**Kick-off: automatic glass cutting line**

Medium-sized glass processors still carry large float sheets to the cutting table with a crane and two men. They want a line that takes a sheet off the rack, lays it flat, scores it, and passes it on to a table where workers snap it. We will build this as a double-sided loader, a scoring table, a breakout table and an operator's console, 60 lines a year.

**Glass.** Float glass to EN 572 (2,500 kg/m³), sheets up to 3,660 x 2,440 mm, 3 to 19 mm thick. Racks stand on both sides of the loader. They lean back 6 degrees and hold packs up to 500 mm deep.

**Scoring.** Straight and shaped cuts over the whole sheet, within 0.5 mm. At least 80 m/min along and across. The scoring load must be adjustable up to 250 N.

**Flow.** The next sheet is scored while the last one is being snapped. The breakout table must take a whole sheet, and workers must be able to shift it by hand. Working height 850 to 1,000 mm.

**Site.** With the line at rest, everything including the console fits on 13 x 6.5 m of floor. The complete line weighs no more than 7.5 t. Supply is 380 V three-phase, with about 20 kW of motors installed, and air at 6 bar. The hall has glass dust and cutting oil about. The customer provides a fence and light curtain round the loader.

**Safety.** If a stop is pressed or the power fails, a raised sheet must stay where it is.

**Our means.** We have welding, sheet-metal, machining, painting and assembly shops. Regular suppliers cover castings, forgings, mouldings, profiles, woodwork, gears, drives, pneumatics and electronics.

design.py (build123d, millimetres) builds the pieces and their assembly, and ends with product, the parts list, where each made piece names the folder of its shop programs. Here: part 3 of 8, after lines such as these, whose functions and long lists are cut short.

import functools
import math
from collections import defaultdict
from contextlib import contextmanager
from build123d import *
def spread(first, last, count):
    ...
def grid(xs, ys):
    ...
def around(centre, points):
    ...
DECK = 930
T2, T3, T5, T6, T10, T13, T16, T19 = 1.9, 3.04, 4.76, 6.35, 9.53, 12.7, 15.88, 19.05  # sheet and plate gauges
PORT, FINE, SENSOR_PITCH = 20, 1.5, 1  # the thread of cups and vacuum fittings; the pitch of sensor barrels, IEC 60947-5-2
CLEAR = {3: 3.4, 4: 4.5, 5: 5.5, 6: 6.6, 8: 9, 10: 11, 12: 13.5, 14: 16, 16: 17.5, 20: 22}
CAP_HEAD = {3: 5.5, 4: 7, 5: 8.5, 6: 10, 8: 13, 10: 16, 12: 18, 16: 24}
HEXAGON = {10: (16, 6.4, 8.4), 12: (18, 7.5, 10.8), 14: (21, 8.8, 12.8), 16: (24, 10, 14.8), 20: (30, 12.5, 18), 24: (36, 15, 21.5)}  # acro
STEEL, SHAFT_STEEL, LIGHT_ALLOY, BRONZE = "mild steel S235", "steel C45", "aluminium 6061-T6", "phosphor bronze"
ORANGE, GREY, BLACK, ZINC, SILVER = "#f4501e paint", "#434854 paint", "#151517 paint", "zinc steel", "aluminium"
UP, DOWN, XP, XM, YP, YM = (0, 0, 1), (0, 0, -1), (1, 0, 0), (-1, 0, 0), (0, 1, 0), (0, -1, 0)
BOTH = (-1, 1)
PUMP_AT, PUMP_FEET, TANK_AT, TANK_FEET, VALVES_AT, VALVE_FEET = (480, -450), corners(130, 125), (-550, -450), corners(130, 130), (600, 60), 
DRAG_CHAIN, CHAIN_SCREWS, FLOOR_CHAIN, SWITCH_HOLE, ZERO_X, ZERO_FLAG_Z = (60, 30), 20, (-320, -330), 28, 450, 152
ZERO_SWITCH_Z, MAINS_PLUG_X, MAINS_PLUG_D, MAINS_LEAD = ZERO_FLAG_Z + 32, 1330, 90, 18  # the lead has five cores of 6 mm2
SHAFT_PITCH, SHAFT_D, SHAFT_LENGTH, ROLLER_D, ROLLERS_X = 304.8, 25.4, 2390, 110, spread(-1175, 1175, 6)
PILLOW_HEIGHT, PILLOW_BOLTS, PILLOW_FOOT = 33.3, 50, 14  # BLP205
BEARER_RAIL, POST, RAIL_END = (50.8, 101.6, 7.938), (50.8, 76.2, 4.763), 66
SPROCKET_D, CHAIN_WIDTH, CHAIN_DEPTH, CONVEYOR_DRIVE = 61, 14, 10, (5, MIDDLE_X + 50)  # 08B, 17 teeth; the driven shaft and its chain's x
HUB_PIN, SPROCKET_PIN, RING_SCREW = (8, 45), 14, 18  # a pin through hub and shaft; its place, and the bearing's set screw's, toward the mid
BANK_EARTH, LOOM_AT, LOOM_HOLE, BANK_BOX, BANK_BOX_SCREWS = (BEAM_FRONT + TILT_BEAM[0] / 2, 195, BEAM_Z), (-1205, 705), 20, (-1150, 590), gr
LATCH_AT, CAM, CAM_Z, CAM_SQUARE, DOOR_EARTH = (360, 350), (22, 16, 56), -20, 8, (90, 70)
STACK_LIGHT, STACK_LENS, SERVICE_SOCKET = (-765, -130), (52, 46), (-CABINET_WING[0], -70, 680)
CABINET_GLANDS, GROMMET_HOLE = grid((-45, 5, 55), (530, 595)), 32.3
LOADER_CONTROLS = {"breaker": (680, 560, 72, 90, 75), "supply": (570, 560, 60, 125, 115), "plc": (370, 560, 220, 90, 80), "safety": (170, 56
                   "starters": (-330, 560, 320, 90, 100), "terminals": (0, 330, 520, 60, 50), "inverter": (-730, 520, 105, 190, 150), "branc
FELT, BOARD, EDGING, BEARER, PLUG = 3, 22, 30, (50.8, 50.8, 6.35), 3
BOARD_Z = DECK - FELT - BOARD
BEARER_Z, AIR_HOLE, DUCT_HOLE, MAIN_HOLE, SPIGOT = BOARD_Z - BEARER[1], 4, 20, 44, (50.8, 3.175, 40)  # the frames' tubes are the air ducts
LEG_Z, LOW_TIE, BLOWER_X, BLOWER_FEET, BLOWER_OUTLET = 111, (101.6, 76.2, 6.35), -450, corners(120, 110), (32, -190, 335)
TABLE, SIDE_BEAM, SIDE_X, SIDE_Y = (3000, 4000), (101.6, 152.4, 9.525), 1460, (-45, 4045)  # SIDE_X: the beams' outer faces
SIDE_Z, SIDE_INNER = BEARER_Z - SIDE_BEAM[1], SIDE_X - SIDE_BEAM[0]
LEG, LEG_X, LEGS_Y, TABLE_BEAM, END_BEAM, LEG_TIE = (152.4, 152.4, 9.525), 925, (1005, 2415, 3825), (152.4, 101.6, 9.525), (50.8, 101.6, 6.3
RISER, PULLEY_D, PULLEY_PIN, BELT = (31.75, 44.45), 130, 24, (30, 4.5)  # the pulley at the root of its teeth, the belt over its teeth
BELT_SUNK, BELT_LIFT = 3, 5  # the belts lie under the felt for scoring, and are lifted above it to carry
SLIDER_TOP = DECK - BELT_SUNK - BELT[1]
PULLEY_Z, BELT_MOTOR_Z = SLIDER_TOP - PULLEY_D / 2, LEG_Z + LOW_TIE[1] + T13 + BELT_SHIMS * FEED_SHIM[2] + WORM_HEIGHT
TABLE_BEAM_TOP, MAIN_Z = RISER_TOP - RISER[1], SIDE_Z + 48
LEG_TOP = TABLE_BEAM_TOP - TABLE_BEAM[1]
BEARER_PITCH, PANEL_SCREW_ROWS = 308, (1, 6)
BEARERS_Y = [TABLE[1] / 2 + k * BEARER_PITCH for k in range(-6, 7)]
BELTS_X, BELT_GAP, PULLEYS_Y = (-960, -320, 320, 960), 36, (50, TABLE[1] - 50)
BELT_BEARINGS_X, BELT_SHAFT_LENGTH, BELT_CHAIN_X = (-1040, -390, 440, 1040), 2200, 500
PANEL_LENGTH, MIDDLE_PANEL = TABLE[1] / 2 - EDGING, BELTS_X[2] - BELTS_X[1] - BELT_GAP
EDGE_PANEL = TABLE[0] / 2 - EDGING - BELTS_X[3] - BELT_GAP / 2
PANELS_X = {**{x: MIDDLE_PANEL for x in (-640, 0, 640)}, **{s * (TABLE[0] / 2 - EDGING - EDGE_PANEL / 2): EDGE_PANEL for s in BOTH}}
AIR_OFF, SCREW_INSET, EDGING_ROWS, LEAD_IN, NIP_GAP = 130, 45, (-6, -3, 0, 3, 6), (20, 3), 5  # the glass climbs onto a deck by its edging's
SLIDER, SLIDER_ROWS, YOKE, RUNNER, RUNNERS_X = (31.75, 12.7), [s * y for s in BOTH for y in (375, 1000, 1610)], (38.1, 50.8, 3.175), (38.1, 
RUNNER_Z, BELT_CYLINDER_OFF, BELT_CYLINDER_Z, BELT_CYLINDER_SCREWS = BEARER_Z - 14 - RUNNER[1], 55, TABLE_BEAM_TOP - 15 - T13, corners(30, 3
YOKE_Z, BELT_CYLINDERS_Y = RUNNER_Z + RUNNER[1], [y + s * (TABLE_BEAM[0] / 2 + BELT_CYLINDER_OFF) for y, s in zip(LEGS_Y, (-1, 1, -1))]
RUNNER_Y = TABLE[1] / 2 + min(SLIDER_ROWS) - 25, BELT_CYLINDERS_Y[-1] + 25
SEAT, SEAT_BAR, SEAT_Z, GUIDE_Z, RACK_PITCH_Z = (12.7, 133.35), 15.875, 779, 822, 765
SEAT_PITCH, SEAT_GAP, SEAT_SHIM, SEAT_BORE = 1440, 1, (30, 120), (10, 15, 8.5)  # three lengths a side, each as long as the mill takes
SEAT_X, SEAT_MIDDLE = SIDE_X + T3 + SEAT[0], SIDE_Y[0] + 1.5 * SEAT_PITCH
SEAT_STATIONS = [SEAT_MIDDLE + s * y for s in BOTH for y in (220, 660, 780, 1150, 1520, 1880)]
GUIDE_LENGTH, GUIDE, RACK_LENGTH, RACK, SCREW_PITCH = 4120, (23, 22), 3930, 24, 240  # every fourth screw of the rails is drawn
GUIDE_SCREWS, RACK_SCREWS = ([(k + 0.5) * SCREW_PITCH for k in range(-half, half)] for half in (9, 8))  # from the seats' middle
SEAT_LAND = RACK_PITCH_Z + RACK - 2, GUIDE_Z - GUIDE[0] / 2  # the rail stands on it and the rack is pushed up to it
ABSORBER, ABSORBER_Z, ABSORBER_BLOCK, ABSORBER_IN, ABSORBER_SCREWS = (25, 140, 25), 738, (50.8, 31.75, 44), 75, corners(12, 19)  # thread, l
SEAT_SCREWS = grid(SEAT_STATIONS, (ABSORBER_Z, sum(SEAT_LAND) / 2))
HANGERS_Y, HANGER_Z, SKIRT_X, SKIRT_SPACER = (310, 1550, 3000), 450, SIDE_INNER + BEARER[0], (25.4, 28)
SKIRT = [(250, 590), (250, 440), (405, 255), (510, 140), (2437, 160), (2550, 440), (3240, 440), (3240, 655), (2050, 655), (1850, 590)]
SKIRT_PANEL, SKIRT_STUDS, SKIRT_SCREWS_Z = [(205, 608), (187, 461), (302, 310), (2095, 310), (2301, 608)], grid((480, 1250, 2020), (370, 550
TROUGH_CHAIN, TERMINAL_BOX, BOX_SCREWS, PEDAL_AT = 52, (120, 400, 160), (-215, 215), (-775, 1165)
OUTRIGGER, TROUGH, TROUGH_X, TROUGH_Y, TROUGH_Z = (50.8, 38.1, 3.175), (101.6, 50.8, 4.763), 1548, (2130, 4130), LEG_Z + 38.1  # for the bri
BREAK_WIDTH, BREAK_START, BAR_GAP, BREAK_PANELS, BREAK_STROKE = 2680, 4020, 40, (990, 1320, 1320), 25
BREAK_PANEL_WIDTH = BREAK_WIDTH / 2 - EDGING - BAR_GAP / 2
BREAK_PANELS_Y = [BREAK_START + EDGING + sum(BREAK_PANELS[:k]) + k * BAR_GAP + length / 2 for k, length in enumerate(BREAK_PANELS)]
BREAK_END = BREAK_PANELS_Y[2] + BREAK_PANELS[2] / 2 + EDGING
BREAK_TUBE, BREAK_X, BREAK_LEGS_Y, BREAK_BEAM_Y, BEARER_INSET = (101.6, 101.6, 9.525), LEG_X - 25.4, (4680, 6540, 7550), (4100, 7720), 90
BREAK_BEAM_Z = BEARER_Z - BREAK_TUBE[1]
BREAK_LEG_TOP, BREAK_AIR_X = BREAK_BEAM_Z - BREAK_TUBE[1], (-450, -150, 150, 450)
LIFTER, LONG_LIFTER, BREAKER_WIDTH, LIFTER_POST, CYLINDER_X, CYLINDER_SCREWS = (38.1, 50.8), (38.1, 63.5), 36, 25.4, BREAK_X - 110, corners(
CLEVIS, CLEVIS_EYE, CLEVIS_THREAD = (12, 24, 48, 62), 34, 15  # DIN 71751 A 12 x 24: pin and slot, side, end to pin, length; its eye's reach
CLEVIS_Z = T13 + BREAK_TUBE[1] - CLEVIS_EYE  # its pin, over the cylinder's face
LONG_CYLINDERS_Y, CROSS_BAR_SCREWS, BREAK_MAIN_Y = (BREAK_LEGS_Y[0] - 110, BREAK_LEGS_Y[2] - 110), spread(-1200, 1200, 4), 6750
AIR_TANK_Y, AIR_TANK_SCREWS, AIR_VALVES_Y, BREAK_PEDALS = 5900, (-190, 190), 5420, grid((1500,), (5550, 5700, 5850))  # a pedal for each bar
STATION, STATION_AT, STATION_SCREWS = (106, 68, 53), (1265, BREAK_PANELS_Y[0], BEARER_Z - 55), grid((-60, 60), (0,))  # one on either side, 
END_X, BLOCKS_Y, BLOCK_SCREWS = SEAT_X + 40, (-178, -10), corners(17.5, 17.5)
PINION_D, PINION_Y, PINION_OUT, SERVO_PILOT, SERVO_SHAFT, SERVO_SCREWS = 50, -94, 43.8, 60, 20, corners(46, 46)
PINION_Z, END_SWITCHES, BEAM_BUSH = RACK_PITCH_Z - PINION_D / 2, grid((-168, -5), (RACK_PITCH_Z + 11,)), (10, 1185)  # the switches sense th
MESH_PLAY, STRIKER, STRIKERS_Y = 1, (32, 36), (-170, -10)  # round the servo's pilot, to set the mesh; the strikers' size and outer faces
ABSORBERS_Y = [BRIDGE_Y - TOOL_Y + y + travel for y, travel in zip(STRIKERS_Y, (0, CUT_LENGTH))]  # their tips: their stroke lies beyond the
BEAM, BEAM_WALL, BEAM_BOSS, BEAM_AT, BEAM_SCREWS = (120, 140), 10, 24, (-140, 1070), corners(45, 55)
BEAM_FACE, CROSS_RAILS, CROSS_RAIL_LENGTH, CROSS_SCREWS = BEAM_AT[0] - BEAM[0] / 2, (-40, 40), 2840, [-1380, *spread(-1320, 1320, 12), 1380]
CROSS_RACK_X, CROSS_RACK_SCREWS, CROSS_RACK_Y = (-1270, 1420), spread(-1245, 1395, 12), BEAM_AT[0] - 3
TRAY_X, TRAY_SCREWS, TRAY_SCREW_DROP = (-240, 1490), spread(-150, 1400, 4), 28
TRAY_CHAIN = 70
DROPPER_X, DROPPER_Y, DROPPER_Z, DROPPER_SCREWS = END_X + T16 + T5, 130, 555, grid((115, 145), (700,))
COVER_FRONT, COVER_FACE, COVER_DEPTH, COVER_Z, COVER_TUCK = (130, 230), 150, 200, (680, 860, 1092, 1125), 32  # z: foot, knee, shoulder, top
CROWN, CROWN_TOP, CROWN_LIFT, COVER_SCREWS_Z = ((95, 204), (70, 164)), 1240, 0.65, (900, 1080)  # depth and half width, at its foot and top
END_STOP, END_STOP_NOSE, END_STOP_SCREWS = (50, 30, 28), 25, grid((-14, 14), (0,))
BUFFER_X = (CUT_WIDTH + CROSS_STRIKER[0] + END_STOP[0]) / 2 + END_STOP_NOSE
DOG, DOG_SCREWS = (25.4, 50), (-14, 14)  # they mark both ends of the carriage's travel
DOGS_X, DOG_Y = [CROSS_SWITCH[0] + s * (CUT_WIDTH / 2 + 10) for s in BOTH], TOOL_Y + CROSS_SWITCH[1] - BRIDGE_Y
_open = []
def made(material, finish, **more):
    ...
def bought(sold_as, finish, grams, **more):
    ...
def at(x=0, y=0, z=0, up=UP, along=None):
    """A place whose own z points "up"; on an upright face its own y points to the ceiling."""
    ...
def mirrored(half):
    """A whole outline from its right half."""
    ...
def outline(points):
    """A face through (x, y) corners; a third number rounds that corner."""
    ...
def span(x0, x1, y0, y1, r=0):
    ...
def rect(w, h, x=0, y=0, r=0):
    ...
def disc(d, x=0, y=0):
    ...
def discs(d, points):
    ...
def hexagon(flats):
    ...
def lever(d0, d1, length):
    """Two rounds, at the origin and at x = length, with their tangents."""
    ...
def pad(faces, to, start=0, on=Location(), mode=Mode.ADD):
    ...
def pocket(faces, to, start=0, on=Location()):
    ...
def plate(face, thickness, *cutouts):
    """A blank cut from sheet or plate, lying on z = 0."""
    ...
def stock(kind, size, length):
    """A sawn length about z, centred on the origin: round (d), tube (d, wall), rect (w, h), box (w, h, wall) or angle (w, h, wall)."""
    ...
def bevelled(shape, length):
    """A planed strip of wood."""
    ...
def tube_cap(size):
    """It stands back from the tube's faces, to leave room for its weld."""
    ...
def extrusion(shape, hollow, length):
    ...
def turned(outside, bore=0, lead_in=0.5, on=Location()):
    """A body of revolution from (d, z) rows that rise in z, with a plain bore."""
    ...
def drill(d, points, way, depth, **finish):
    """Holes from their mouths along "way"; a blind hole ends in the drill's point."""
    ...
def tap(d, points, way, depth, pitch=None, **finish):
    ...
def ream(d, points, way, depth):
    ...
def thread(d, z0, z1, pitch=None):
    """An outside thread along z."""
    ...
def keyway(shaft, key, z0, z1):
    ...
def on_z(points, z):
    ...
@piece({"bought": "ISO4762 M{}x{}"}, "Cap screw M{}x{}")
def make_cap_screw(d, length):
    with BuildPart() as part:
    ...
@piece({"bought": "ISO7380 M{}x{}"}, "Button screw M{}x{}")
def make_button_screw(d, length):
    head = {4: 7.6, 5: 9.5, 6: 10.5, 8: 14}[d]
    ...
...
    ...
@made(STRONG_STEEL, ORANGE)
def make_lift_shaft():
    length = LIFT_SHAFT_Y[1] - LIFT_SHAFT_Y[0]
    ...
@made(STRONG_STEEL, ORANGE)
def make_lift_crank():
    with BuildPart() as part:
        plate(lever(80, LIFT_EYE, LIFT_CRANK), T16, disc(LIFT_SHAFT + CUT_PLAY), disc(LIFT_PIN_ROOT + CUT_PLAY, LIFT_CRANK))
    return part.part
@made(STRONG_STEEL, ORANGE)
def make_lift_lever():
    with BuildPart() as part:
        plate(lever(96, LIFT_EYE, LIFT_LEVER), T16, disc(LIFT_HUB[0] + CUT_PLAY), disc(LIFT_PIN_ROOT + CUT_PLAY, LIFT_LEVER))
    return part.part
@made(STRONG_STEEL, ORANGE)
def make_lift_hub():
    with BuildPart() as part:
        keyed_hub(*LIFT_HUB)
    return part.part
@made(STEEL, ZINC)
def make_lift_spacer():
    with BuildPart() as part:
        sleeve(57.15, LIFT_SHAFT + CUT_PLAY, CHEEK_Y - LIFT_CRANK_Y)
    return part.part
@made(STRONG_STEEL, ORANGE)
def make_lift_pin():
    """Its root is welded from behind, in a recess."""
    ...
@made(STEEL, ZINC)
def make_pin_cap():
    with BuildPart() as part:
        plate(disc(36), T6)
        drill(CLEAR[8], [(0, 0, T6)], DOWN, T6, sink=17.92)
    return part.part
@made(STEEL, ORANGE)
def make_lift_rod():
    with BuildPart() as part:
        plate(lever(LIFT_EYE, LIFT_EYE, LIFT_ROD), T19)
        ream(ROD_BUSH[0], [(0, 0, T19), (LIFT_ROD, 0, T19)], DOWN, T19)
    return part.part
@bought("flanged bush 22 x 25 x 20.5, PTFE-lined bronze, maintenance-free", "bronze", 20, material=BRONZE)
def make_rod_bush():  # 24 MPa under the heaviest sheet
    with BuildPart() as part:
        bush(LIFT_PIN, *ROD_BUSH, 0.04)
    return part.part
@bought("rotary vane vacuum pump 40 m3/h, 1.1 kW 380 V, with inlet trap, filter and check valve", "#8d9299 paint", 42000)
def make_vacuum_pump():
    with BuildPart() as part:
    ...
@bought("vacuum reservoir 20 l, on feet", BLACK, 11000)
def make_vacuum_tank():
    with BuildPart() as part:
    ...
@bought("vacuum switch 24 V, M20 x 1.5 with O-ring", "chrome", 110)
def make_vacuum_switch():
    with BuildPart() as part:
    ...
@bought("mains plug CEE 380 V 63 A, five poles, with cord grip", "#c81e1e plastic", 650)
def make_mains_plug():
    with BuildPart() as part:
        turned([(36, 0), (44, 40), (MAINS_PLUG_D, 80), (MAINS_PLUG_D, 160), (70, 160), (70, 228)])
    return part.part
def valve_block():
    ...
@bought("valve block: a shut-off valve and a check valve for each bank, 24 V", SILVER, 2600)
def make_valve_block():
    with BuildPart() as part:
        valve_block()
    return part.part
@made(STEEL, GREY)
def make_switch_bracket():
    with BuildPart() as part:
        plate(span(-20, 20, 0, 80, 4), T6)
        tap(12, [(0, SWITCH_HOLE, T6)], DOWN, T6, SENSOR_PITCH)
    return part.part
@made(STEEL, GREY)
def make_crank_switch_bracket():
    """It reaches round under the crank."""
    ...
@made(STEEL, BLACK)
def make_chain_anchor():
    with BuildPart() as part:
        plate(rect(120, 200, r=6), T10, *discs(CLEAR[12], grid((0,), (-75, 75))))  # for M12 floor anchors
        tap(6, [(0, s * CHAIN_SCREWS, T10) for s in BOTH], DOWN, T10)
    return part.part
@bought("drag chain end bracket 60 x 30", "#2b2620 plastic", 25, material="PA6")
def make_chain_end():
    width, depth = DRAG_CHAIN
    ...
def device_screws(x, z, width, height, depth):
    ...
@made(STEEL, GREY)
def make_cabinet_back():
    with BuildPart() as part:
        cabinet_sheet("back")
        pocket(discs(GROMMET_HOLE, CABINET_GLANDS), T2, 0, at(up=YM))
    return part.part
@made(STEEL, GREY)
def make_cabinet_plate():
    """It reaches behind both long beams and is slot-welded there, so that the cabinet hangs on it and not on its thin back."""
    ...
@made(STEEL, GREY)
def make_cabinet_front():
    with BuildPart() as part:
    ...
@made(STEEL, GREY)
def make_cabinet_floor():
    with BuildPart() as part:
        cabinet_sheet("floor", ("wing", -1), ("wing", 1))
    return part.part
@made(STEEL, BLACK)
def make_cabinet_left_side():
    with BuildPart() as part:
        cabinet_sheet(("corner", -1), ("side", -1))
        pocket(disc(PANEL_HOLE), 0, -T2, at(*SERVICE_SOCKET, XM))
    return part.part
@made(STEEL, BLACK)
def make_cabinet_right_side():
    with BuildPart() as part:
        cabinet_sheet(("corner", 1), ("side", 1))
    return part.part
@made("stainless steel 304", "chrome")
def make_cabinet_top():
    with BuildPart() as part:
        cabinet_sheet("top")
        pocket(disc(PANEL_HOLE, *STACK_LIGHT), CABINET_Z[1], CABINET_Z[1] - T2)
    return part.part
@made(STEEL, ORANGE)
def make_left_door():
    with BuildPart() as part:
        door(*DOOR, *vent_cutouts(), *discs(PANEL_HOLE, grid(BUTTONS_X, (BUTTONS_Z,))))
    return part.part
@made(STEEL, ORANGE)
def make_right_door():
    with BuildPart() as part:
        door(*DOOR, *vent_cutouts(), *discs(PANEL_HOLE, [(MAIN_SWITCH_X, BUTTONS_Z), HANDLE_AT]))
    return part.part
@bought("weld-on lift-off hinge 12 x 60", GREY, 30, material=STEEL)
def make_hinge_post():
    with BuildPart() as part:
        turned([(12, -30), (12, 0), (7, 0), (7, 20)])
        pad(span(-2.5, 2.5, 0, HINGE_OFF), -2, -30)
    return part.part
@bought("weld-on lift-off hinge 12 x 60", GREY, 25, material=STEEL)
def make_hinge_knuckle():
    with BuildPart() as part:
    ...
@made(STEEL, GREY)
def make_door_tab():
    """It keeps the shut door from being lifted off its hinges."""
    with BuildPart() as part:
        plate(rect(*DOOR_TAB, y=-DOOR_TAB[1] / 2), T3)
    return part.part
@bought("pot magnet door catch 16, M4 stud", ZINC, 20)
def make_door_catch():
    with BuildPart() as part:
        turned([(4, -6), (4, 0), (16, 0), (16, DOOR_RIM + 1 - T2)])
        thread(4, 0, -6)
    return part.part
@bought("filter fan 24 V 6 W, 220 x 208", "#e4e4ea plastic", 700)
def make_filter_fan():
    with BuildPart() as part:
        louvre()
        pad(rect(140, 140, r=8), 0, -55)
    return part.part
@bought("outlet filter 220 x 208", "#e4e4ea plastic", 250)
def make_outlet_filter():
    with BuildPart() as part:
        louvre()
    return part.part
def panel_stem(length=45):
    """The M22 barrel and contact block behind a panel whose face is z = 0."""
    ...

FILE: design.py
@bought("ring nut M22 x 1.5 for panel controls", "black plastic", 4)
def make_panel_nut():
    with BuildPart() as part:
        plate(hexagon(28), 7, disc(22))
        _open[-1]["threads"].append({"male": False, "d": 22, "pitch": 1.5, "from": [0, 0, 0], "to": [0, 0, 7]})
    return part.part


@bought("emergency stop button 22 mm, two NC contacts", "#c81e1e plastic", 60)
def make_stop_button():
    with BuildPart() as part:
        panel_stem()
        turned([(30, 0), (30, 10), (20, 10), (20, 20), (42, 22), (42, 30), (30, 35)])
    return part.part


@bought("push button 22 mm, lit, 24 V", "#cfe8c8 plastic", 40)
def make_start_button():
    with BuildPart() as part:
        panel_stem()
        turned([(32, 0), (32, 11), (24, 11), (24, 16)])
    return part.part


@bought("key switch 22 mm, two positions", "black plastic", 45)
def make_key_switch():
    with BuildPart() as part:
        panel_stem()
        turned([(30, 0), (30, 9), (22, 14)])
        pad(rect(5, 20), 24, 14)
    return part.part


@bought("programming socket RJ45, 22 mm fixing, with square flap", "#eeeeea plastic", 40)
def make_service_socket():
    with BuildPart() as part:
        panel_stem()
        pad(rect(46, 46, r=3), 5)
        pad(rect(32, 24, r=2), 8, 5)
    return part.part


@bought("main switch 40 A, three poles, lockable, 22 mm fixing", "#f2b01e plastic", 180)
def make_main_switch():
    with BuildPart() as part:
        panel_stem(60)
        pad(rect(66, 66, r=6), 8)
        turned([(56, 8), (50, 22)])
        pad(rect(14, 52, r=4), 38, 22)
    return part.part


HANDLE, LATCH = "locking quarter-turn door handle 28 x 100, 22 mm fixing, with detents", "weld-on quarter-turn latch, worked from inside, with detents"


def latch_spindle(top):
    pad(disc(12), top, CAM_Z)
    pad(rect(CAM_SQUARE, CAM_SQUARE), CAM_Z, CAM_Z - T3 + 0.1)
    tap(5, [(0, 0, CAM_Z - T3 + 0.1)], UP, 11)


@bought(HANDLE, "chrome", 80)
def make_door_handle():
    with BuildPart() as part:
        panel_stem(-CAM_Z - 0.1)
        pad(rect(28, 100, r=6), 6)
        pocket(disc(12.1), 6, CAM_Z)
    return part.part


@bought(HANDLE, "chrome", 50)
def make_door_handle_grip():
    with BuildPart() as part:
        pad(rect(16, 70, 0, -8, 5), 14, 6.1)
        latch_spindle(6.1)
    return part.part


@bought(LATCH, ZINC, 60, material=STEEL)
def make_inside_latch():
    with BuildPart() as part:
        pad(disc(28), -T2, CAM_Z + 0.1)
        pocket(disc(12.1), -6, CAM_Z)
    return part.part


@bought(LATCH, ZINC, 12, material=STEEL)
def make_inside_latch_spindle():
    with BuildPart() as part:
        latch_spindle(-6.1)
    return part.part


@made(STEEL, ZINC)
def make_latch_cam():
    with BuildPart() as part:
        plate(lever(*CAM), T3, rect(CAM_SQUARE + 0.2, CAM_SQUARE + 0.2))
    return part.part


STACK = "stack light 50, red, amber and green, 24 V"


@bought(STACK, "#e9e9ec plastic", 200)
def make_stack_light_base():
    with BuildPart() as part:
        panel_stem(20)
        turned([(54, 0), (50, 14), (22, 20), (22, 85), (STACK_LENS[0], 95), (STACK_LENS[0], 150)])
    return part.part


@bought(STACK, "#14935f plastic", 40)
def make_green_lens():
    with BuildPart() as part:
        pad(disc(STACK_LENS[0]), STACK_LENS[1])
    return part.part


@bought(STACK, "#f5a012 plastic", 40)
def make_amber_lens():
    with BuildPart() as part:
        pad(disc(STACK_LENS[0]), STACK_LENS[1])
    return part.part


@bought(STACK, "#c4142a plastic", 45)
def make_red_lens():
    with BuildPart() as part:
        turned([(STACK_LENS[0], 0), (STACK_LENS[0], STACK_LENS[1] + 6), (STACK_LENS[0] - 8, STACK_LENS[1] + 10)])
    return part.part


def grommet(sheet):
    turned([(34, -sheet - 2), (34, -sheet), (GROMMET_HOLE, -sheet), (GROMMET_HOLE, 0), (40, 0), (40, 3)], 26, 0)


@bought("snap-in cable grommet 32, for sheet of 2", "black rubber", 6, material="rubber EPDM")
def make_grommet():
    with BuildPart() as part:
        grommet(T2)
    return part.part


@bought("push-in cable grommet 20, for plate of 6", "black rubber", 3, material="rubber EPDM")
def make_loom_grommet():
    with BuildPart() as part:
        turned([(LOOM_HOLE, -T6), (LOOM_HOLE, 0), (26, 0), (26, 2)], 14, 0)
    return part.part


@bought("snap-in cable grommet 32, for sheet of 3", "black rubber", 7, material="rubber EPDM")
def make_deep_grommet():
    with BuildPart() as part:
        grommet(T3)
    return part.part


MAINS_GLAND = "cable gland M32 x 1.5 with strain relief and lock nut"


@bought(MAINS_GLAND, "black plastic", 40)
def make_mains_gland():
    with BuildPart() as part:
        turned([(32, -11), (32, 0), (40, 0), (40, 8), (36, 8), (36, 30), (26, 36)], MAINS_LEAD, 0)
        thread(32, 0, -11, FINE)
    return part.part


@bought(MAINS_GLAND, "black plastic", 6)
def make_gland_nut():
    with BuildPart() as part:
        plate(hexagon(41), 7, disc(32))
        _open[-1]["threads"].append({"male": False, "d": 32, "pitch": FINE, "from": [0, 0, 0], "to": [0, 0, 7]})
    return part.part


def device(x, z, width, height, depth):
    """A control unit on its own mounting plate, with a ledge of terminals above and below."""
    pad(rect(width, height + 30), 3)
    pad(rect(width, height), depth - 22, 3)
    pad(rect(width, height - 36), depth, depth - 22)
    pocket(discs(CLEAR[4], device_screws(0, 0, width, height, depth)), 3)


@bought("circuit breaker 40 A, three poles, with main contactor 24 V", "#e4e4ea plastic", 900)
def make_circuit_breaker():
    with BuildPart() as part:
        device(*LOADER_CONTROLS["breaker"])
    return part.part


@bought("branch circuit breakers, 13 modules, 6 to 16 A", "#e4e4ea plastic", 1600)
def make_branch_breakers():
    with BuildPart() as part:
        device(*LOADER_CONTROLS["branches"])
    return part.part


@bought("power supply 380 V to 24 V 10 A", SILVER, 1000)
def make_power_supply():
    with BuildPart() as part:
        device(*LOADER_CONTROLS["supply"])
    return part.part


@bought("PLC 24 V, 48 inputs, 40 outputs, encoder counter, with radio receiver", "#59606b plastic", 800)
def make_plc():
    with BuildPart() as part:
        device(*LOADER_CONTROLS["plc"])
    return part.part


@bought("safety relay 24 V, two channels, with delayed contacts", "#f2c81e plastic", 300)
def make_safety_relay():
    with BuildPart() as part:
        device(*LOADER_CONTROLS["safety"])
    return part.part


@bought("starter group: motor circuit breakers, reversing contactors 9 A and brake relays, 24 V coils", "#8d9299 plastic", 3600)
def make_starter_group():
    with BuildPart() as part:
        device(*LOADER_CONTROLS["starters"])
    return part.part


@bought("terminal rail, 80 terminals 4 mm2 with earth bar", "#b9b29c plastic", 1100)
def make_terminal_rail():
    with BuildPart() as part:
        device(*LOADER_CONTROLS["terminals"])
    return part.part


@bought("inverter 1.5 kW 380 V 3.8 A, with safe torque off", "#26282c plastic", 1500)
def make_inverter():
    with BuildPart() as part:
        device(*LOADER_CONTROLS["inverter"])
    return part.part


# ---------------------------------------------------------------- what both tables share
@bought("levelling foot M20 x 130, base 100", ZINC, 700)
def make_levelling_foot():
    with BuildPart() as part:
        turned([(100, 0), (100, 8), (50, 24), (20, 28), (20, 135)])
        thread(20, 40, 135)
    return part.part


@bought("tube plug 50.8 x 50.8", "black plastic", 12, material="LDPE")
def make_tube_plug():
    with BuildPart() as part:
        pad(rect(*BEARER[:2], r=1.5 * BEARER[2]), PLUG)
        pad(rect(BEARER[0] - 2 * BEARER[2], BEARER[1] - 2 * BEARER[2], r=0.5 * BEARER[2]), 0, -8)
    return part.part


@made(STEEL, GREY)
def make_low_tie():
    with BuildPart() as part:
        stock("box", LOW_TIE, 2 * LEG_X - LEG[0])
    return part.part


@made(STEEL, GREY)
def make_blower_bed():
    with BuildPart() as part:
        plate(rect(300, 280, r=10), T10)
        tap(10, on_z(BLOWER_FEET, T10), DOWN, T10)
    return part.part


@bought("centrifugal blower 3 kW 380 V, two outlets of 50", "#59606b paint", 46000)
def make_blower():
    with BuildPart() as part:
        plate(rect(280, 250, r=10), 10, *discs(CLEAR[10], BLOWER_FEET))
        pad(rect(200, 160), 120, 10)
        turned([(120, -70), (330, -50), (350, -30), (350, 30), (330, 50), (190, 60), (190, 300), (150, 330)], on=at(0, 0, 195, XP))
        pad(rect(136, 70, 0, BLOWER_OUTLET[2], 20), -BLOWER_OUTLET[1], 0, at(up=YM))
        pocket([disc(SPIGOT[0], s * BLOWER_OUTLET[0], BLOWER_OUTLET[2]) for s in BOTH], -BLOWER_OUTLET[1], 150, at(up=YM))
    return part.part

@made(STEEL, GREY)
def make_duct_spigot():  # the blower's hose is clipped on it
    with BuildPart() as part:
        stock("tube", SPIGOT[:2], SPIGOT[2])
    return part.part


def deck_board(width, length, screws, air):
    plate(rect(width, length), BOARD)
    drill(CLEAR[5], on_z(screws, BOARD), DOWN, BOARD, sink=11.2)
    drill(AIR_HOLE, on_z(air, BOARD), DOWN, BOARD)


def deck_felt(width, length, screws, air):
    plate(rect(width, length), FELT, *discs(AIR_HOLE + 1, air), *discs(12, screws))


# ---------------------------------------------------------------- scoring table
def scoring_panel(width):
    """Width, length, screws and air holes; the joint between the two halves of the deck lies toward -y."""
    rows = lambda numbers: [k * BEARER_PITCH - PANEL_LENGTH / 2 for k in numbers]
    return width, PANEL_LENGTH, grid((SCREW_INSET - width / 2, width / 2 - SCREW_INSET), rows(PANEL_SCREW_ROWS)), grid((-AIR_OFF, AIR_OFF), rows(range(1, 7)))


def side_beam(s):
    """Its own x points to the table's middle, and its own z with the glass flow on the far side (s = 1)."""
    middle, z = sum(SIDE_Y) / 2, SIDE_Z + SIDE_BEAM[1] / 2
    stock("box", SIDE_BEAM, SIDE_Y[1] - SIDE_Y[0])
    drill(DUCT_HOLE, [(0, SIDE_BEAM[1] / 2, y - middle) for y in BEARERS_Y], YM, SIDE_BEAM[2])
    drill(MAIN_HOLE, [(SIDE_BEAM[0] / 2, MAIN_Z - z, 0)], XM, SIDE_BEAM[2])
    tap(8, [(-SIDE_BEAM[0] / 2, height - z, s * (y - middle)) for y, height in SEAT_SCREWS], XP, SIDE_BEAM[2])


@made(STEEL, GREY)
def make_side_beam():
    with BuildPart() as part:
        side_beam(-1)
    return part.part


@made(STEEL, GREY)
def make_far_side_beam():
    with BuildPart() as part:
        side_beam(1)
    return part.part


@made(STEEL, GREY)
def make_side_beam_cap():
    with BuildPart() as part:
        tube_cap(SIDE_BEAM)
    return part.part


def guide_seat(k):
    """The middle length (k = 0), or the next along its own z. Rail and rack get their faces and the land between them in one set-up."""
    length, face, (low, high), (hole, bore, sunk) = SEAT_PITCH - SEAT_GAP, SEAT[0] - SEAT_BAR / 2, (z - SEAT_Z for z in SEAT_LAND), SEAT_BORE
    own = lambda x, points: [(x, z - SEAT_Z, y - k * SEAT_PITCH) for y, z in points if abs(y - k * SEAT_PITCH) < length / 2]
    blocks = [screw for y, t in zip(ABSORBERS_Y, BOTH) for screw in around((y + t * ABSORBER_IN - SEAT_MIDDLE, ABSORBER_Z), ABSORBER_SCREWS)]
    stock("rect", (SEAT_BAR, SEAT[1]), length)
    pocket([span(face, SEAT_BAR, -SEAT[1], low), span(face, SEAT_BAR, high, SEAT[1])], length / 2, -length / 2)
    tap(6, own(face, grid(GUIDE_SCREWS, (GUIDE_Z,)) + grid(RACK_SCREWS, (RACK_PITCH_Z + 11,)) + blocks), XM, SEAT[0])
    for x, z in ((face, ABSORBER_Z), (SEAT_BAR / 2, sum(SEAT_LAND) / 2)):
        mouths = own(x, [(y - SEAT_MIDDLE, z) for y in SEAT_STATIONS])
        drill(hole, mouths, XM, x + SEAT_BAR / 2)
        drill(bore, mouths, XM, sunk, flat=True)


@made(STEEL, GREY)
def make_guide_seat():
    with BuildPart() as part:
        guide_seat(0)
    return part.part


@made(STEEL, GREY)
def make_left_guide_seat():
    with BuildPart() as part:
        guide_seat(1)
    return part.part


@made(STEEL, GREY)
def make_right_guide_seat():
    with BuildPart() as part:
        guide_seat(-1)
    return part.part


@made(STEEL, ZINC)
def make_seat_shim():
    """Its gauge is picked at each station against a taut wire, which takes up what the welding has left."""
    with BuildPart() as part:
        plate(rect(*SEAT_SHIM), T3, *[disc(SEAT_BORE[0], 0, z - SEAT_Z) for z in (ABSORBER_Z, sum(SEAT_LAND) / 2)])
    return part.part


@made(STEEL, GREY)
def make_table_beam():
    with BuildPart() as part:
        stock("box", TABLE_BEAM, 2 * SIDE_INNER)
    return part.part


@made(STEEL, GREY)
def make_end_beam():
    with BuildPart() as part:
        stock("box", END_BEAM, 2 * SIDE_INNER)
    return part.part


@made(STEEL, GREY)
def make_table_leg():
    with BuildPart() as part:
        stock("box", LEG, LEG_TOP - LEG_Z)
    return part.part


@made(STEEL, GREY)
def make_table_leg_sole():
    with BuildPart() as part:
        plate(rect(LEG[0] + 14, LEG[1] + 14, r=8), T19)
        tap(20, [(0, 0, T19)], DOWN, T19)
    return part.part


@made(STEEL, GREY)
def make_leg_tie():
    with BuildPart() as part:
        stock("box", LEG_TIE, LEGS_Y[1] - LEGS_Y[0] - LEG[1])
        tap(6, [(0, LEG_TIE[1] / 2, y) for y in BOX_SCREWS], YM, LEG_TIE[2])
    return part.part


@made(STEEL, GREY)
def make_belt_motor_bed():
    with BuildPart() as part:
        plate(span(-100, 100, LEGS_Y[2] - PULLEYS_Y[1] - 60, 80, 10), T13)
        tap(10, on_z(worm_feet(0, 0, 90), T13), DOWN, T13)
    return part.part


@made(STEEL, GREY)
def make_bearing_riser():
    with BuildPart() as part:
        stock("rect", RISER, 2 * RAIL_END)
        tap(8, [(0, RISER[1] / 2, s * PILLOW_BOLTS) for s in BOTH], YM, 16, blind=True)
    return part.part


@made(STEEL, GREY)
def make_deck_bearer():
    top = BEARER[1] / 2
    screws = [x + s * (width / 2 - SCREW_INSET) for x, width in PANELS_X.items() for s in BOTH] + [(EDGING - TABLE[0]) / 2, (TABLE[0] - EDGING) / 2]
    with BuildPart() as part:
        stock("box", BEARER, TABLE[0] + 2 * PLUG)
        tap(5, [(0, top, x) for x in screws], YM, BEARER[2])
        drill(2 * AIR_HOLE, [(0, top, x + s * AIR_OFF) for x in PANELS_X for s in BOTH], YM, BEARER[2])
        drill(DUCT_HOLE, [(0, -top, s * (SIDE_X - SIDE_BEAM[0] / 2)) for s in BOTH], YP, BEARER[2])
    return part.part


@made("MDF", "MDF")
def make_middle_panel():
    with BuildPart() as part:
        deck_board(*scoring_panel(MIDDLE_PANEL))
    return part.part


@made("MDF", "MDF")
def make_edge_panel():
    with BuildPart() as part:
        deck_board(*scoring_panel(EDGE_PANEL))
    return part.part


@made("felt", "#716b72 felt")
def make_middle_felt():
    with BuildPart() as part:
        deck_felt(*scoring_panel(MIDDLE_PANEL))
    return part.part


@made("felt", "#716b72 felt")
def make_edge_felt():
    with BuildPart() as part:
        deck_felt(*scoring_panel(EDGE_PANEL))
    return part.part


def strip_of_wood(width, height, length, screws=()):
    stock("rect", (width, height), length)
    if screws:
        drill(CLEAR[5], [(0, height / 2, z) for z in screws], YM, height, sink=11.2)


def end_edging(length):
    """Its bevel looks toward its own x."""
    w, h, (run, drop) = EDGING / 2, (DECK - BOARD_Z) / 2, LEAD_IN
    bevelled([(-w, -h), (w, -h), (w, h - drop), (w - run, h), (-w, h)], length)


@made("maple", "maple")
def make_side_edging():
    with BuildPart() as part:
        strip_of_wood(EDGING, DECK - BOARD_Z, TABLE[1], [k * BEARER_PITCH for k in EDGING_ROWS])
    return part.part


@made("maple", "maple")
def make_middle_edging():
    with BuildPart() as part:
        end_edging(MIDDLE_PANEL)
    return part.part


@made("maple", "maple")
def make_corner_edging():
    with BuildPart() as part:
        end_edging(EDGE_PANEL)
    return part.part


@made("maple", "maple")
def make_nip_guard():
    """It fills the nip between a belt and the breakout table; it is drawn from the pulley's axis."""
    low, high, end = BOARD_Z - PULLEY_Z, DECK - BELT_SUNK - PULLEY_Z, BREAK_START - PULLEYS_Y[1] - 2
    toe, nose = (math.sqrt((PULLEY_D / 2 + BELT[1] + NIP_GAP) ** 2 - z ** 2) for z in (low, high - 3))
    with BuildPart() as part:
        bevelled([(toe, low), (end, low), (end, high), (nose, high), (nose, high - 3)], BELT_GAP)
    return part.part


@made(STEEL, "steel")
def make_belt_slider():
    """Its ends are sawn at 45 degrees, for the belt's teeth to climb."""
    half, h = (BEARERS_Y[-1] - BEARERS_Y[0]) / 2, SLIDER[1] / 2
    with BuildPart() as part:
        stock("rect", SLIDER, 2 * (half + h))
        pocket([outline([(s * (half + h), -h), (s * (half + h), h), (s * (half - h), h)]) for s in BOTH], SLIDER[0], -SLIDER[0], at(up=XP, along=DOWN))
        drill(CLEAR[5], [(0, h, z) for z in SLIDER_ROWS], YM, SLIDER[1], sink=11.2)
    return part.part


@made(STEEL, GREY)
def make_slider_post():
    length = SLIDER_TOP - SLIDER[1] - YOKE_Z - YOKE[1]
    with BuildPart() as part:
        stock("round", (LIFTER_POST,), length)
        tap(5, [(0, 0, length / 2)], DOWN, length)
    return part.part


@made(STEEL, GREY)
def make_slider_yoke():
    with BuildPart() as part:
        stock("box", YOKE, BELTS_X[-1] - BELTS_X[0] + 50)
    return part.part


@made(STEEL, GREY)
def make_yoke_runner():
    with BuildPart() as part:
        stock("box", RUNNER, RUNNER_Y[1] - RUNNER_Y[0])
        tap(10, [(0, -RUNNER[1] / 2, y - sum(RUNNER_Y) / 2) for y in BELT_CYLINDERS_Y], YP, RUNNER[2])
    return part.part


@made(STEEL, GREY)
def make_belt_lift_bracket():
    with BuildPart() as part:
        plate(span(-45, BELT_CYLINDER_OFF, -50, 50), T13, disc(26), *discs(CLEAR[8], BELT_CYLINDER_SCREWS))
    return part.part


BELT_CYLINDER = "short-stroke pneumatic cylinder, bore 63, stroke 5"


@bought(BELT_CYLINDER, SILVER, 650)
def make_belt_lift_cylinder():
    with BuildPart() as part:
        cylinder_barrel(80, 45, 63, 20)
        tap(8, on_z(BELT_CYLINDER_SCREWS, 0), DOWN, 11)
    return part.part


@bought(BELT_CYLINDER, "chrome", 250)
def make_belt_lift_piston():
    with BuildPart() as part:
        cylinder_rod(63, 20, 45, BELT_LIFT, RUNNER_Z - BELT_CYLINDER_Z, 10, 10)
    return part.part


@made(SHAFT_STEEL, "chrome")
def make_belt_shaft():
    with BuildPart() as part:
        pinned_shaft(BELT_SHAFT_LENGTH, [inboard(x, PULLEY_PIN) for x in BELTS_X] + [inboard(BELT_CHAIN_X, SPROCKET_PIN)])
    return part.part


@bought("timing pulley T10, 43 teeth, flanged, bore 25.4, pinned", "#26282c paint", 1200)
def make_belt_pulley():
    flange = PULLEY_D + 2 * BELT[1]
    with BuildPart() as part:
        turned([(flange, -17), (flange, -15.2), (PULLEY_D, -15.2), (PULLEY_D, 15.2), (flange, 15.2), (flange, 17), (46, 17), (46, 32)], SHAFT_D, 0)
        ream(HUB_PIN[0], [(0, 23, PULLEY_PIN)], YM, 46)
    return part.part


@bought("polyurethane timing belt T10 x 30, 823 teeth, nylon-faced on its teeth, with pin joint", "#9db4c0 plastic", 1100, material="TPU")
def make_table_belt():
    with BuildPart() as part:
        chain(PULLEY_D, PULLEY_D, PULLEYS_Y[1] - PULLEYS_Y[0], *BELT)
    return part.part


@bought("roller chain 08B, 104 links", "blackened steel", 920)
def make_belt_chain():
    with BuildPart() as part:
        chain(SPROCKET_D, SPROCKET_D, PULLEY_Z - BELT_MOTOR_Z)
    return part.part


@bought("terminal box 400 x 160 x 120, with 120 terminals, screen clamps and glands", "#8d9299 paint", 4600)
def make_terminal_box():
    width, length, height = TERMINAL_BOX
    with BuildPart() as part:
        plate(rect(60, length + 60, r=6), 4, *discs(CLEAR[6], grid((0,), BOX_SCREWS)))
        pad(rect(width, length, r=8), 4 + height, 4)
    return part.part


@bought("foot switch 24 V with guard", "black plastic", 1400)
def make_foot_switch():
    with BuildPart() as part:
        pad(outline([(0, 0), (260, 0), (260, 14), (80, 52, 20), (0, 52, 8)]), 60, -60, at(up=XM))
    return part.part


@bought("air receiver 10 l, 10 bar, with filter regulator and hose coupling", SILVER, 6500)
def make_air_tank():
    """It hangs under z = 0."""
    with BuildPart() as part:
        pad(rect(60, 430, r=6), 0, -10)
        pad(rect(40, 300), -10, -40)
        turned([(70, -170), (160, -150), (190, -115), (190, 115), (160, 150), (70, 170)], on=at(0, 0, -120, YP))
        drill(CLEAR[10], [(0, y, 0) for y in AIR_TANK_SCREWS], DOWN, 10)
    return part.part


@bought("valve block: four 3/2 air valves, 24 V", SILVER, 2600)
def make_air_valves():
    with BuildPart() as part:
        valve_block()
    return part.part


def rail_holes(d, head, points, way, height, counterbore):
    drill(CLEAR[d], points, way, height)
    drill(head + 1, points, way, counterbore)


def guide_block(width, length, height, rail, screws, d, depth):
    """A ball block over a rail (width, height) that lies along x on z = 0."""
    pad(rect(length, width), height, 0.15 * height)
    pocket(rect(length, rail[0] + 0.1), rail[1] + 0.05)
    tap(d, on_z(screws, height), DOWN, depth)


GUIDE_25 = "linear guide HGR25, in two matched lengths, with two blocks HGH25CA"


@bought(GUIDE_25, "steel", 13200)
def make_bridge_rail():
    with BuildPart() as part:
        pad(rect(GUIDE_LENGTH, GUIDE[0]), GUIDE[1])
        rail_holes(6, CAP_HEAD[6], [(y, 0, GUIDE[1]) for y in GUIDE_SCREWS], DOWN, GUIDE[1], 9)
    return part.part


@bought(GUIDE_25, "steel", 510)
def make_bridge_block():
    with BuildPart() as part:
        guide_block(48, 84, 40, GUIDE, BLOCK_SCREWS, 6, 8)
    return part.part


@bought("hydraulic shock absorber M25 x 1.5, stroke 25, 220 J, with stop collar and lock nut", "blackened steel", 310)
def make_shock_absorber():  # its rod is drawn as one with it
    """Its tip lies at z = 0."""
    (d, length, stroke), nut = ABSORBER, ABSORBER_BLOCK[2] / 2 - ABSORBER_IN
    with BuildPart() as part:
        turned([(d, -length), (d, nut), (d + 6, nut), (d + 6, nut + 8), (d, nut + 8), (d, -stroke - 8), (8, -stroke - 8), (8, -8), (22, -8), (22, 0)])
        thread(d, -length, nut, FINE)
    return part.part


@made(STEEL, ZINC)
def make_absorber_block():
    width, height, length = ABSORBER_BLOCK
    with BuildPart() as part:
        stock("rect", (width, height), length)
        tap(ABSORBER[0], [(0, 0, length / 2)], DOWN, length, FINE)
        drill(CLEAR[6], [(x, height / 2, z) for z, x in ABSORBER_SCREWS], YM, height)
    return part.part


@bought("end stop with cellular polyurethane nose of 25, two fixing holes", "black plastic", 110)
def make_rail_buffer():
    length, width, height = END_STOP
    with BuildPart() as part:
        plate(rect(length, width), height, *discs(CLEAR[6], END_STOP_SCREWS))
        pocket(discs(CAP_HEAD[6] + 1, END_STOP_SCREWS), height, height - 12)
        pad(span(length / 2, length / 2 + END_STOP_NOSE, 3 - width / 2, width / 2 - 3), height, 4)
    return part.part


RACK_SET = "rack and pinion set, module 2, 25 teeth"


def rack(length, screws):
    """It lies along x on z = 0, its pitch line on y = 0 and its teeth toward -y; they are not drawn."""
    pad(span(-length / 2, length / 2, 0.2, RACK - 2), RACK)
    rail_holes(6, CAP_HEAD[6], [(x, 11, RACK) for x in screws], DOWN, RACK, 7)


@bought(RACK_SET, "blackened steel", 16100)
def make_bridge_rack():
    with BuildPart() as part:
        rack(RACK_LENGTH, RACK_SCREWS)
    return part.part


@made(STEEL, GREY)
def make_outrigger():
    with BuildPart() as part:
        stock("box", OUTRIGGER, TROUGH_X - LEG_X - LEG[0] / 2)
    return part.part


@made(STEEL, GREY)
def make_chain_trough():
    with BuildPart() as part:
        stock("angle", TROUGH, TROUGH_Y[1] - TROUGH_Y[0])
        drill(CLEAR[6], [(TROUGH_CHAIN + s * CHAIN_SCREWS, TROUGH[2], TROUGH_Y[0] + 40 - sum(TROUGH_Y) / 2) for s in BOTH], YM, TROUGH[2])
    return part.part


@made(STEEL, BLACK)
def make_skirt_hanger():
    with BuildPart() as part:
        stock("box", BEARER, SIDE_Z - HANGER_Z)
        tap(6, [(BEARER[0] / 2, 0, z - (SIDE_Z + HANGER_Z) / 2) for z in SKIRT_SCREWS_Z], XM, BEARER[2])
    return part.part


@made(STEEL, BLACK)
def make_skirt():
    with BuildPart() as part:
        plate(outline(SKIRT), T3, *discs(CLEAR[6], SKIRT_STUDS + grid(HANGERS_Y, SKIRT_SCREWS_Z)))
    return part.part


@made(STEEL, ORANGE)
def make_skirt_panel():
    with BuildPart() as part:
        plate(outline(SKIRT_PANEL), T3)
    return part.part


@made(STEEL, ORANGE)
def make_skirt_spacer():
    with BuildPart() as part:
        stock("round", SKIRT_SPACER[:1], SKIRT_SPACER[1])
        tap(6, [(0, 0, SKIRT_SPACER[1] / 2)], DOWN, 12, blind=True)
    return part.part


# ---------------------------------------------------------------- breakout table
def bearer_rows(length):
    return spread(BEARER_INSET - length / 2, length / 2 - BEARER_INSET, 3)


def post_rows(length):
    return [s * y for s in BOTH for y in ((length / 2 - BEARER_INSET) / 2, length / 2 - 30)]


def breakout_panel(length):
    rows = bearer_rows(length)
    return BREAK_PANEL_WIDTH, length, grid((SCREW_INSET - BREAK_PANEL_WIDTH / 2, BREAK_PANEL_WIDTH / 2 - SCREW_INSET), rows[::2]), grid(BREAK_AIR_X, rows)


def air_screws():
    return [AIR_TANK_Y + y for y in AIR_TANK_SCREWS] + [AIR_VALVES_Y + y for y, _ in VALVE_FEET]


def breakout_rows(rows):
    return [y + row for y, length in zip(BREAK_PANELS_Y, BREAK_PANELS) for row in rows(length)]


@made(STEEL, GREY)
def make_breakout_beam():
    middle = sum(BREAK_BEAM_Y) / 2
    with BuildPart() as part:
        stock("box", BREAK_TUBE, BREAK_BEAM_Y[1] - BREAK_BEAM_Y[0])
        drill(DUCT_HOLE, [(0, BREAK_TUBE[1] / 2, y - middle) for y in breakout_rows(bearer_rows)], YM, BREAK_TUBE[2])
        drill(MAIN_HOLE, [(0, -BREAK_TUBE[1] / 2, BREAK_MAIN_Y - middle)], YP, BREAK_TUBE[2])
        tap(10, [(0, -BREAK_TUBE[1] / 2, y - middle) for y in air_screws()], YP, BREAK_TUBE[2])
    return part.part


@made(STEEL, GREY)
def make_breakout_cap():
    with BuildPart() as part:
        tube_cap(BREAK_TUBE)
    return part.part


@made(STEEL, GREY)
def make_breakout_cross_beam():
    with BuildPart() as part:
        stock("box", BREAK_TUBE, 2 * BREAK_X + BREAK_TUBE[0])
    return part.part


@made(STEEL, GREY)
def make_breakout_leg():
    with BuildPart() as part:
        stock("box", BREAK_TUBE, BREAK_LEG_TOP - LEG_Z)
    return part.part


@made(STEEL, GREY)
def make_breakout_leg_sole():
    with BuildPart() as part:
        plate(rect(BREAK_TUBE[0] + 14, BREAK_TUBE[1] + 14, r=8), T19)
        tap(20, [(0, 0, T19)], DOWN, T19)
    return part.part


@made(STEEL, GREY)
def make_breakout_bearer():
    top, middle = BEARER[1] / 2, (BAR_GAP + BREAK_PANEL_WIDTH) / 2
    screws = [middle - BREAK_PANEL_WIDTH / 2 + SCREW_INSET, middle + BREAK_PANEL_WIDTH / 2 - SCREW_INSET, (BREAK_WIDTH - EDGING) / 2]
    with BuildPart() as part:
        stock("box", BEARER, BREAK_WIDTH + 2 * PLUG)
        tap(5, [(0, top, s * x) for s in BOTH for x in screws], YM, BEARER[2])
        drill(2 * AIR_HOLE, [(0, top, s * middle + x) for s in BOTH for x in BREAK_AIR_X], YM, BEARER[2])
        drill(DUCT_HOLE, [(0, -top, s * BREAK_X) for s in BOTH], YP, BEARER[2])
    return part.part


@made("MDF", "MDF")
def make_short_breakout_panel():
    with BuildPart() as part:
        deck_board(*breakout_panel(BREAK_PANELS[0]))
    return part.part


@made("MDF", "MDF")
def make_long_breakout_panel():
    with BuildPart() as part:
        deck_board(*breakout_panel(BREAK_PANELS[1]))
    return part.part


@made("felt", "#837d86 felt")
def make_short_breakout_felt():
    with BuildPart() as part:
        deck_felt(*breakout_panel(BREAK_PANELS[0]))
    return part.part


@made("felt", "#837d86 felt")
def make_long_breakout_felt():
    with BuildPart() as part:
        deck_felt(*breakout_panel(BREAK_PANELS[1]))
    return part.part


@made("maple", "maple")
def make_breakout_side_edging():
    with BuildPart() as part:
        strip_of_wood(EDGING, DECK - BOARD_Z, BREAK_END - BREAK_START, [y - (BREAK_START + BREAK_END) / 2 for y in breakout_rows(bearer_rows)[::2]])
    return part.part


@made("maple", "maple")
def make_breakout_end_edging():
    with BuildPart() as part:
        end_edging(BREAK_WIDTH - 2 * EDGING)
    return part.part


@made(STEEL, GREY)
def make_cylinder_bracket():
    with BuildPart() as part:
        plate(span(-60, 155, -60, 60, 6), T13, disc(32), *discs(CLEAR[10], CYLINDER_SCREWS))
    return part.part


BREAK_CYLINDER = "pneumatic cylinder, bore 80, stroke 25"


def cylinder_barrel(side, length, bore, rod):
    """It lies below z = 0, the face that it is screwed to."""
    pad(rect(side, side, r=4), 0, -length)
    pocket(disc(bore), -12, 8 - length)
    pocket(disc(rod + 0.1), 0, -12)


def cylinder_rod(bore, rod, length, stroke, reach, d, screwed):
    """Drawn in: piston, rod and threaded end."""
    turned([(bore - 0.1, 8 - length), (bore - 0.1, -12 - stroke), (rod, -12 - stroke), (rod, reach), (d, reach), (d, reach + screwed)])
    thread(d, reach, reach + screwed)


@bought(BREAK_CYLINDER, SILVER, 1400)
def make_breaker_cylinder():
    with BuildPart() as part:
        cylinder_barrel(98, 72, 80, 25)
        tap(10, on_z(CYLINDER_SCREWS, 0), DOWN, 16)
    return part.part


@bought(BREAK_CYLINDER, "chrome", 750)
def make_breaker_piston():
    with BuildPart() as part:
        cylinder_rod(80, 25, 72, BREAK_STROKE, CLEVIS_Z - CLEVIS[2], 12, CLEVIS_THREAD)
    return part.part


@bought("fork joint DIN 71751 A 12 x 24, M12, with its pin, and mating eye with M12 stud and lock nut", ZINC, 240)
def make_rod_clevis():
    """Its pin lies across the bar, at the origin: one cylinder may lead the other without bending its rod."""
    (pin, side, reach, length), across = CLEVIS, at(up=YM)
    neck, nut = length - reach + 4, CLEVIS_EYE - 6
    with BuildPart() as part:
        pad(disc(20), 18 - reach, -reach)
        pad(rect(side, side), length - reach, 18 - reach)
        pocket(rect(side, pin + 0.2), length - reach, -side)
        tap(12, [(0, 0, -reach)], UP, reach - side)
        pad(disc(pin), side / 2 + 4, -side / 2 - 4, across)
        # the eye swings on the pin by one degree at most, and is drawn in one with it
        pad(outline([(-side / 2, neck), (-side / 2, -side / 2, side / 2), (side / 2, -side / 2, side / 2), (side / 2, neck)]), pin / 2, -pin / 2, across)
        turned([(20, neck), (20, nut - 4), (12, nut - 4), (12, CLEVIS_EYE + CLEVIS_THREAD)])
        pad(hexagon(HEXAGON[12][0]), CLEVIS_EYE, nut)
        thread(12, CLEVIS_EYE, CLEVIS_EYE + CLEVIS_THREAD)
    return part.part


@made(STEEL, GREY)
def make_cross_lifter():
    with BuildPart() as part:
        stock("rect", LIFTER, BREAK_WIDTH - 2 * EDGING - 4)
        tap(5, [(0, LIFTER[1] / 2, x) for x in CROSS_BAR_SCREWS], YM, 12, blind=True)
        tap(12, [(0, -LIFTER[1] / 2, s * CYLINDER_X) for s in BOTH], YP, 17, blind=True)
    return part.part


@made("maple", "maple")
def make_cross_breaker_bar():
    with BuildPart() as part:
        strip_of_wood(BREAKER_WIDTH, DECK - BOARD_Z, BREAK_WIDTH - 2 * EDGING - 4, CROSS_BAR_SCREWS)
    return part.part


@made(STEEL, GREY)
def make_long_lifter():
    with BuildPart() as part:
        stock("rect", LONG_LIFTER, BREAK_END - BREAK_START - 2 * EDGING)
        tap(12, [(0, -LONG_LIFTER[1] / 2, y - (BREAK_START + BREAK_END) / 2) for y in LONG_CYLINDERS_Y], YP, 17, blind=True)
    return part.part


@made(STEEL, GREY)
def make_lifter_post():
    length = BOARD_Z - BREAK_BEAM_Z - LONG_LIFTER[1]
    with BuildPart() as part:
        stock("round", (LIFTER_POST,), length)
        tap(5, [(0, 0, length / 2)], DOWN, 12, blind=True)
    return part.part


@made("maple", "maple")
def make_short_breaker_bar():
    with BuildPart() as part:
        strip_of_wood(BREAKER_WIDTH, DECK - BOARD_Z, BREAK_PANELS[0] - 4, post_rows(BREAK_PANELS[0]))
    return part.part


@made("maple", "maple")
def make_long_breaker_bar():
    with BuildPart() as part:
        strip_of_wood(BREAKER_WIDTH, DECK - BOARD_Z, BREAK_PANELS[1] - 4, post_rows(BREAK_PANELS[1]))
    return part.part


@made(STEEL, GREY)
def make_station_bracket():
    with BuildPart() as part:
        plate(span(-70, 70, -40, BEARER_Z - STATION_AT[2], 4), T5)
        tap(4, on_z(STATION_SCREWS, T5), DOWN, T5)
    return part.part


@bought("control station: emergency stop with two NC contacts, and air cushion switch", "#8d9299 plastic", 320)
def make_control_station():
    width, height, depth = STATION
    with BuildPart() as part:
        plate(rect(width + 26, 24, r=4), 4, *discs(CLEAR[4], STATION_SCREWS))
        pad(rect(width, height, r=6), depth)
        turned([(20, 0), (20, 20), (42, 22), (42, 30), (30, 35)], on=Pos(-24, 0, depth))
        turned([(30, 0), (30, 9), (22, 14)], on=Pos(26, 0, depth))
        pad(rect(5, 20, 26), depth + 24, depth + 14)
    return part.part


# ---------------------------------------------------------------- bridge
@made(STEEL, "#5c5e63 paint")
def make_end_plate():
    (_, front), (foot, knee, _, top), ((_, wide), (_, narrow)) = COVER_FRONT, COVER_Z, CROWN
    half = [(front - COVER_TUCK - 5, foot), (front - T2, knee + 8), (front - T2, top - T2 - 1), (wide - 4, top - T2 - 1), (narrow - 4, CROWN_TOP - 5)]
    with BuildPart() as part:
        plate(outline(mirrored(half)), T16, disc(SERVO_PILOT + MESH_PLAY, PINION_Y, PINION_Z), disc(32, *BEAM_BUSH), rect(70, 60, *BEAM_AT, 10))
        drill(CLEAR[6], [(y + u, GUIDE_Z + v, T16) for y in BLOCKS_Y for u, v in BLOCK_SCREWS], DOWN, T16)
        drill(CLEAR[10], on_z(around(BEAM_AT, BEAM_SCREWS), T16), DOWN, T16)
        tap(6, on_z(around((PINION_Y, PINION_Z), SERVO_SCREWS) + DROPPER_SCREWS, T16), DOWN, T16)
        tap(12, on_z(END_SWITCHES, T16), DOWN, T16, SENSOR_PITCH)
        for s, way in ((-1, XP), (1, XM)):
            tap(6, [(s * (front - T2), z, T16 / 2) for z in COVER_SCREWS_Z], way, 12, blind=True)
    return part.part


@made(STEEL, "#5c5e63 paint")
def make_bridge_striker():
    with BuildPart() as part:
        plate(span(-STRIKER[1], 0, -STRIKER[0] / 2, STRIKER[0] / 2), T19)
    return part.part


@made("aluminium 6063-T6", "#c3c6cb paint")
def make_bridge_beam():
    """Its own x points to the back of the bridge, its own z across the line."""
    (w, h), wall = (size / 2 for size in BEAM), BEAM_WALL
    hollow = mirrored([(w - BEAM_BOSS, wall - h), (w - BEAM_BOSS, BEAM_BOSS - h), (w - wall, BEAM_BOSS - h), (w - wall, h - BEAM_BOSS), (w - BEAM_BOSS, h - BEAM_BOSS), (w - BEAM_BOSS, h - wall)])
    with BuildPart() as part:
        extrusion([(-w, -h), (w, -h), (w, h), (-w, h)], hollow, 2 * (END_X - T2))
        for s, way in ((-1, UP), (1, DOWN)):
            tap(10, on_z(BEAM_SCREWS, s * (END_X - T2)), way, 25, blind=True)
        tap(5, [(-w, z, x) for x, z in grid(CROSS_SCREWS, CROSS_RAILS)], XP, wall)
        tap(6, [(-w, 0, s * BUFFER_X + x) for s in BOTH for x, _ in END_STOP_SCREWS], XP, wall)
        tap(5, [(DOG_Y - BEAM_AT[0], h, x + off) for x in DOGS_X for off in DOG_SCREWS], YM, 12, blind=True)
        tap(6, [(CROSS_RACK_Y - 11 - BEAM_AT[0], h, x) for x in CROSS_RACK_SCREWS], YM, wall)
        tap(6, [(w, h - TRAY_SCREW_DROP, x) for x in TRAY_SCREWS], XM, wall)
    return part.part


@made(STEEL, ZINC)
def make_beam_shim():  # its gauge is picked to suit the welded frame's width
    with BuildPart() as part:
        plate(rect(*BEAM, r=2), T2, rect(70, 60, r=10), *discs(CLEAR[10], BEAM_SCREWS))
    return part.part


@made(STEEL, ZINC)
def make_switch_dog():
    with BuildPart() as part:
        stock("rect", (DOG[0], DOG[0]), DOG[1])
        drill(CLEAR[5], [(0, DOG[0] / 2, z) for z in DOG_SCREWS], YM, DOG[0], sink=11.2)
    return part.part


@made(LIGHT_ALLOY, SILVER)
def make_chain_tray():
    middle = sum(TRAY_X) / 2
    with BuildPart() as part:
        stock("angle", TROUGH, TRAY_X[1] - TRAY_X[0])
        drill(CLEAR[6], [(0, TRAY_SCREW_DROP, middle - x) for x in TRAY_SCREWS], XP, TROUGH[2])
        drill(CLEAR[6], [(TRAY_CHAIN + s * CHAIN_SCREWS, 0, middle - TRAY_X[0] - 40) for s in BOTH], YP, TROUGH[2])
    return part.part


SERVO = "servo motor 1 kW 220 V, 17-bit encoder and spring brake, with right-angle planetary gearbox 5:1"


@bought(SERVO, "#26282c paint", 6900)
def make_axis_servo():
    """Its flange lies on z = 0, and the motor points along y."""
    with BuildPart() as part:
        plate(rect(110, 110, r=8), 10, *discs(CLEAR[6], SERVO_SCREWS))
        pad(disc(SERVO_PILOT), 0, -4)
        pad(rect(68, 68, r=6), 94, 10)
        pad(disc(62), 52, 34, at(0, 0, 58, YP))
        pad(rect(80, 80, r=10), 207, 52, at(0, 0, 58, YP))
        pad(disc(62), 232, 207, at(0, 0, 58, YP))
        pad([rect(22, 24, x, 150, 3) for x in (-16, 16)], 112, 98)  # power and encoder sockets
        pocket(disc(SERVO_SHAFT + 0.1), 40, -4)
    return part.part

@bought(SERVO, "steel", 250)
def make_axis_servo_shaft():
    with BuildPart() as part:
        pad(disc(SERVO_SHAFT), 39.9, -54)
        pad(span(-3, 3, 0, SERVO_SHAFT / 2 + 3), -22, -52)
    return part.part


@bought(RACK_SET, "blackened steel", 350)
def make_pinion():
    with BuildPart() as part:
        turned([(PINION_D, -10), (PINION_D, 10), (38, 10), (38, 24)], SERVO_SHAFT, 0)
        keyway(SERVO_SHAFT, 6, -10, 24)
        tap(6, [(19, 0, 17)], XM, 10)
    return part.part


@bought(RACK_SET, "blackened steel", 11500)
def make_cross_rack():
    with BuildPart() as part:
        rack(CROSS_RACK_X[1] - CROSS_RACK_X[0], [sum(CROSS_RACK_X) / 2 - x for x in CROSS_RACK_SCREWS])
    return part.part
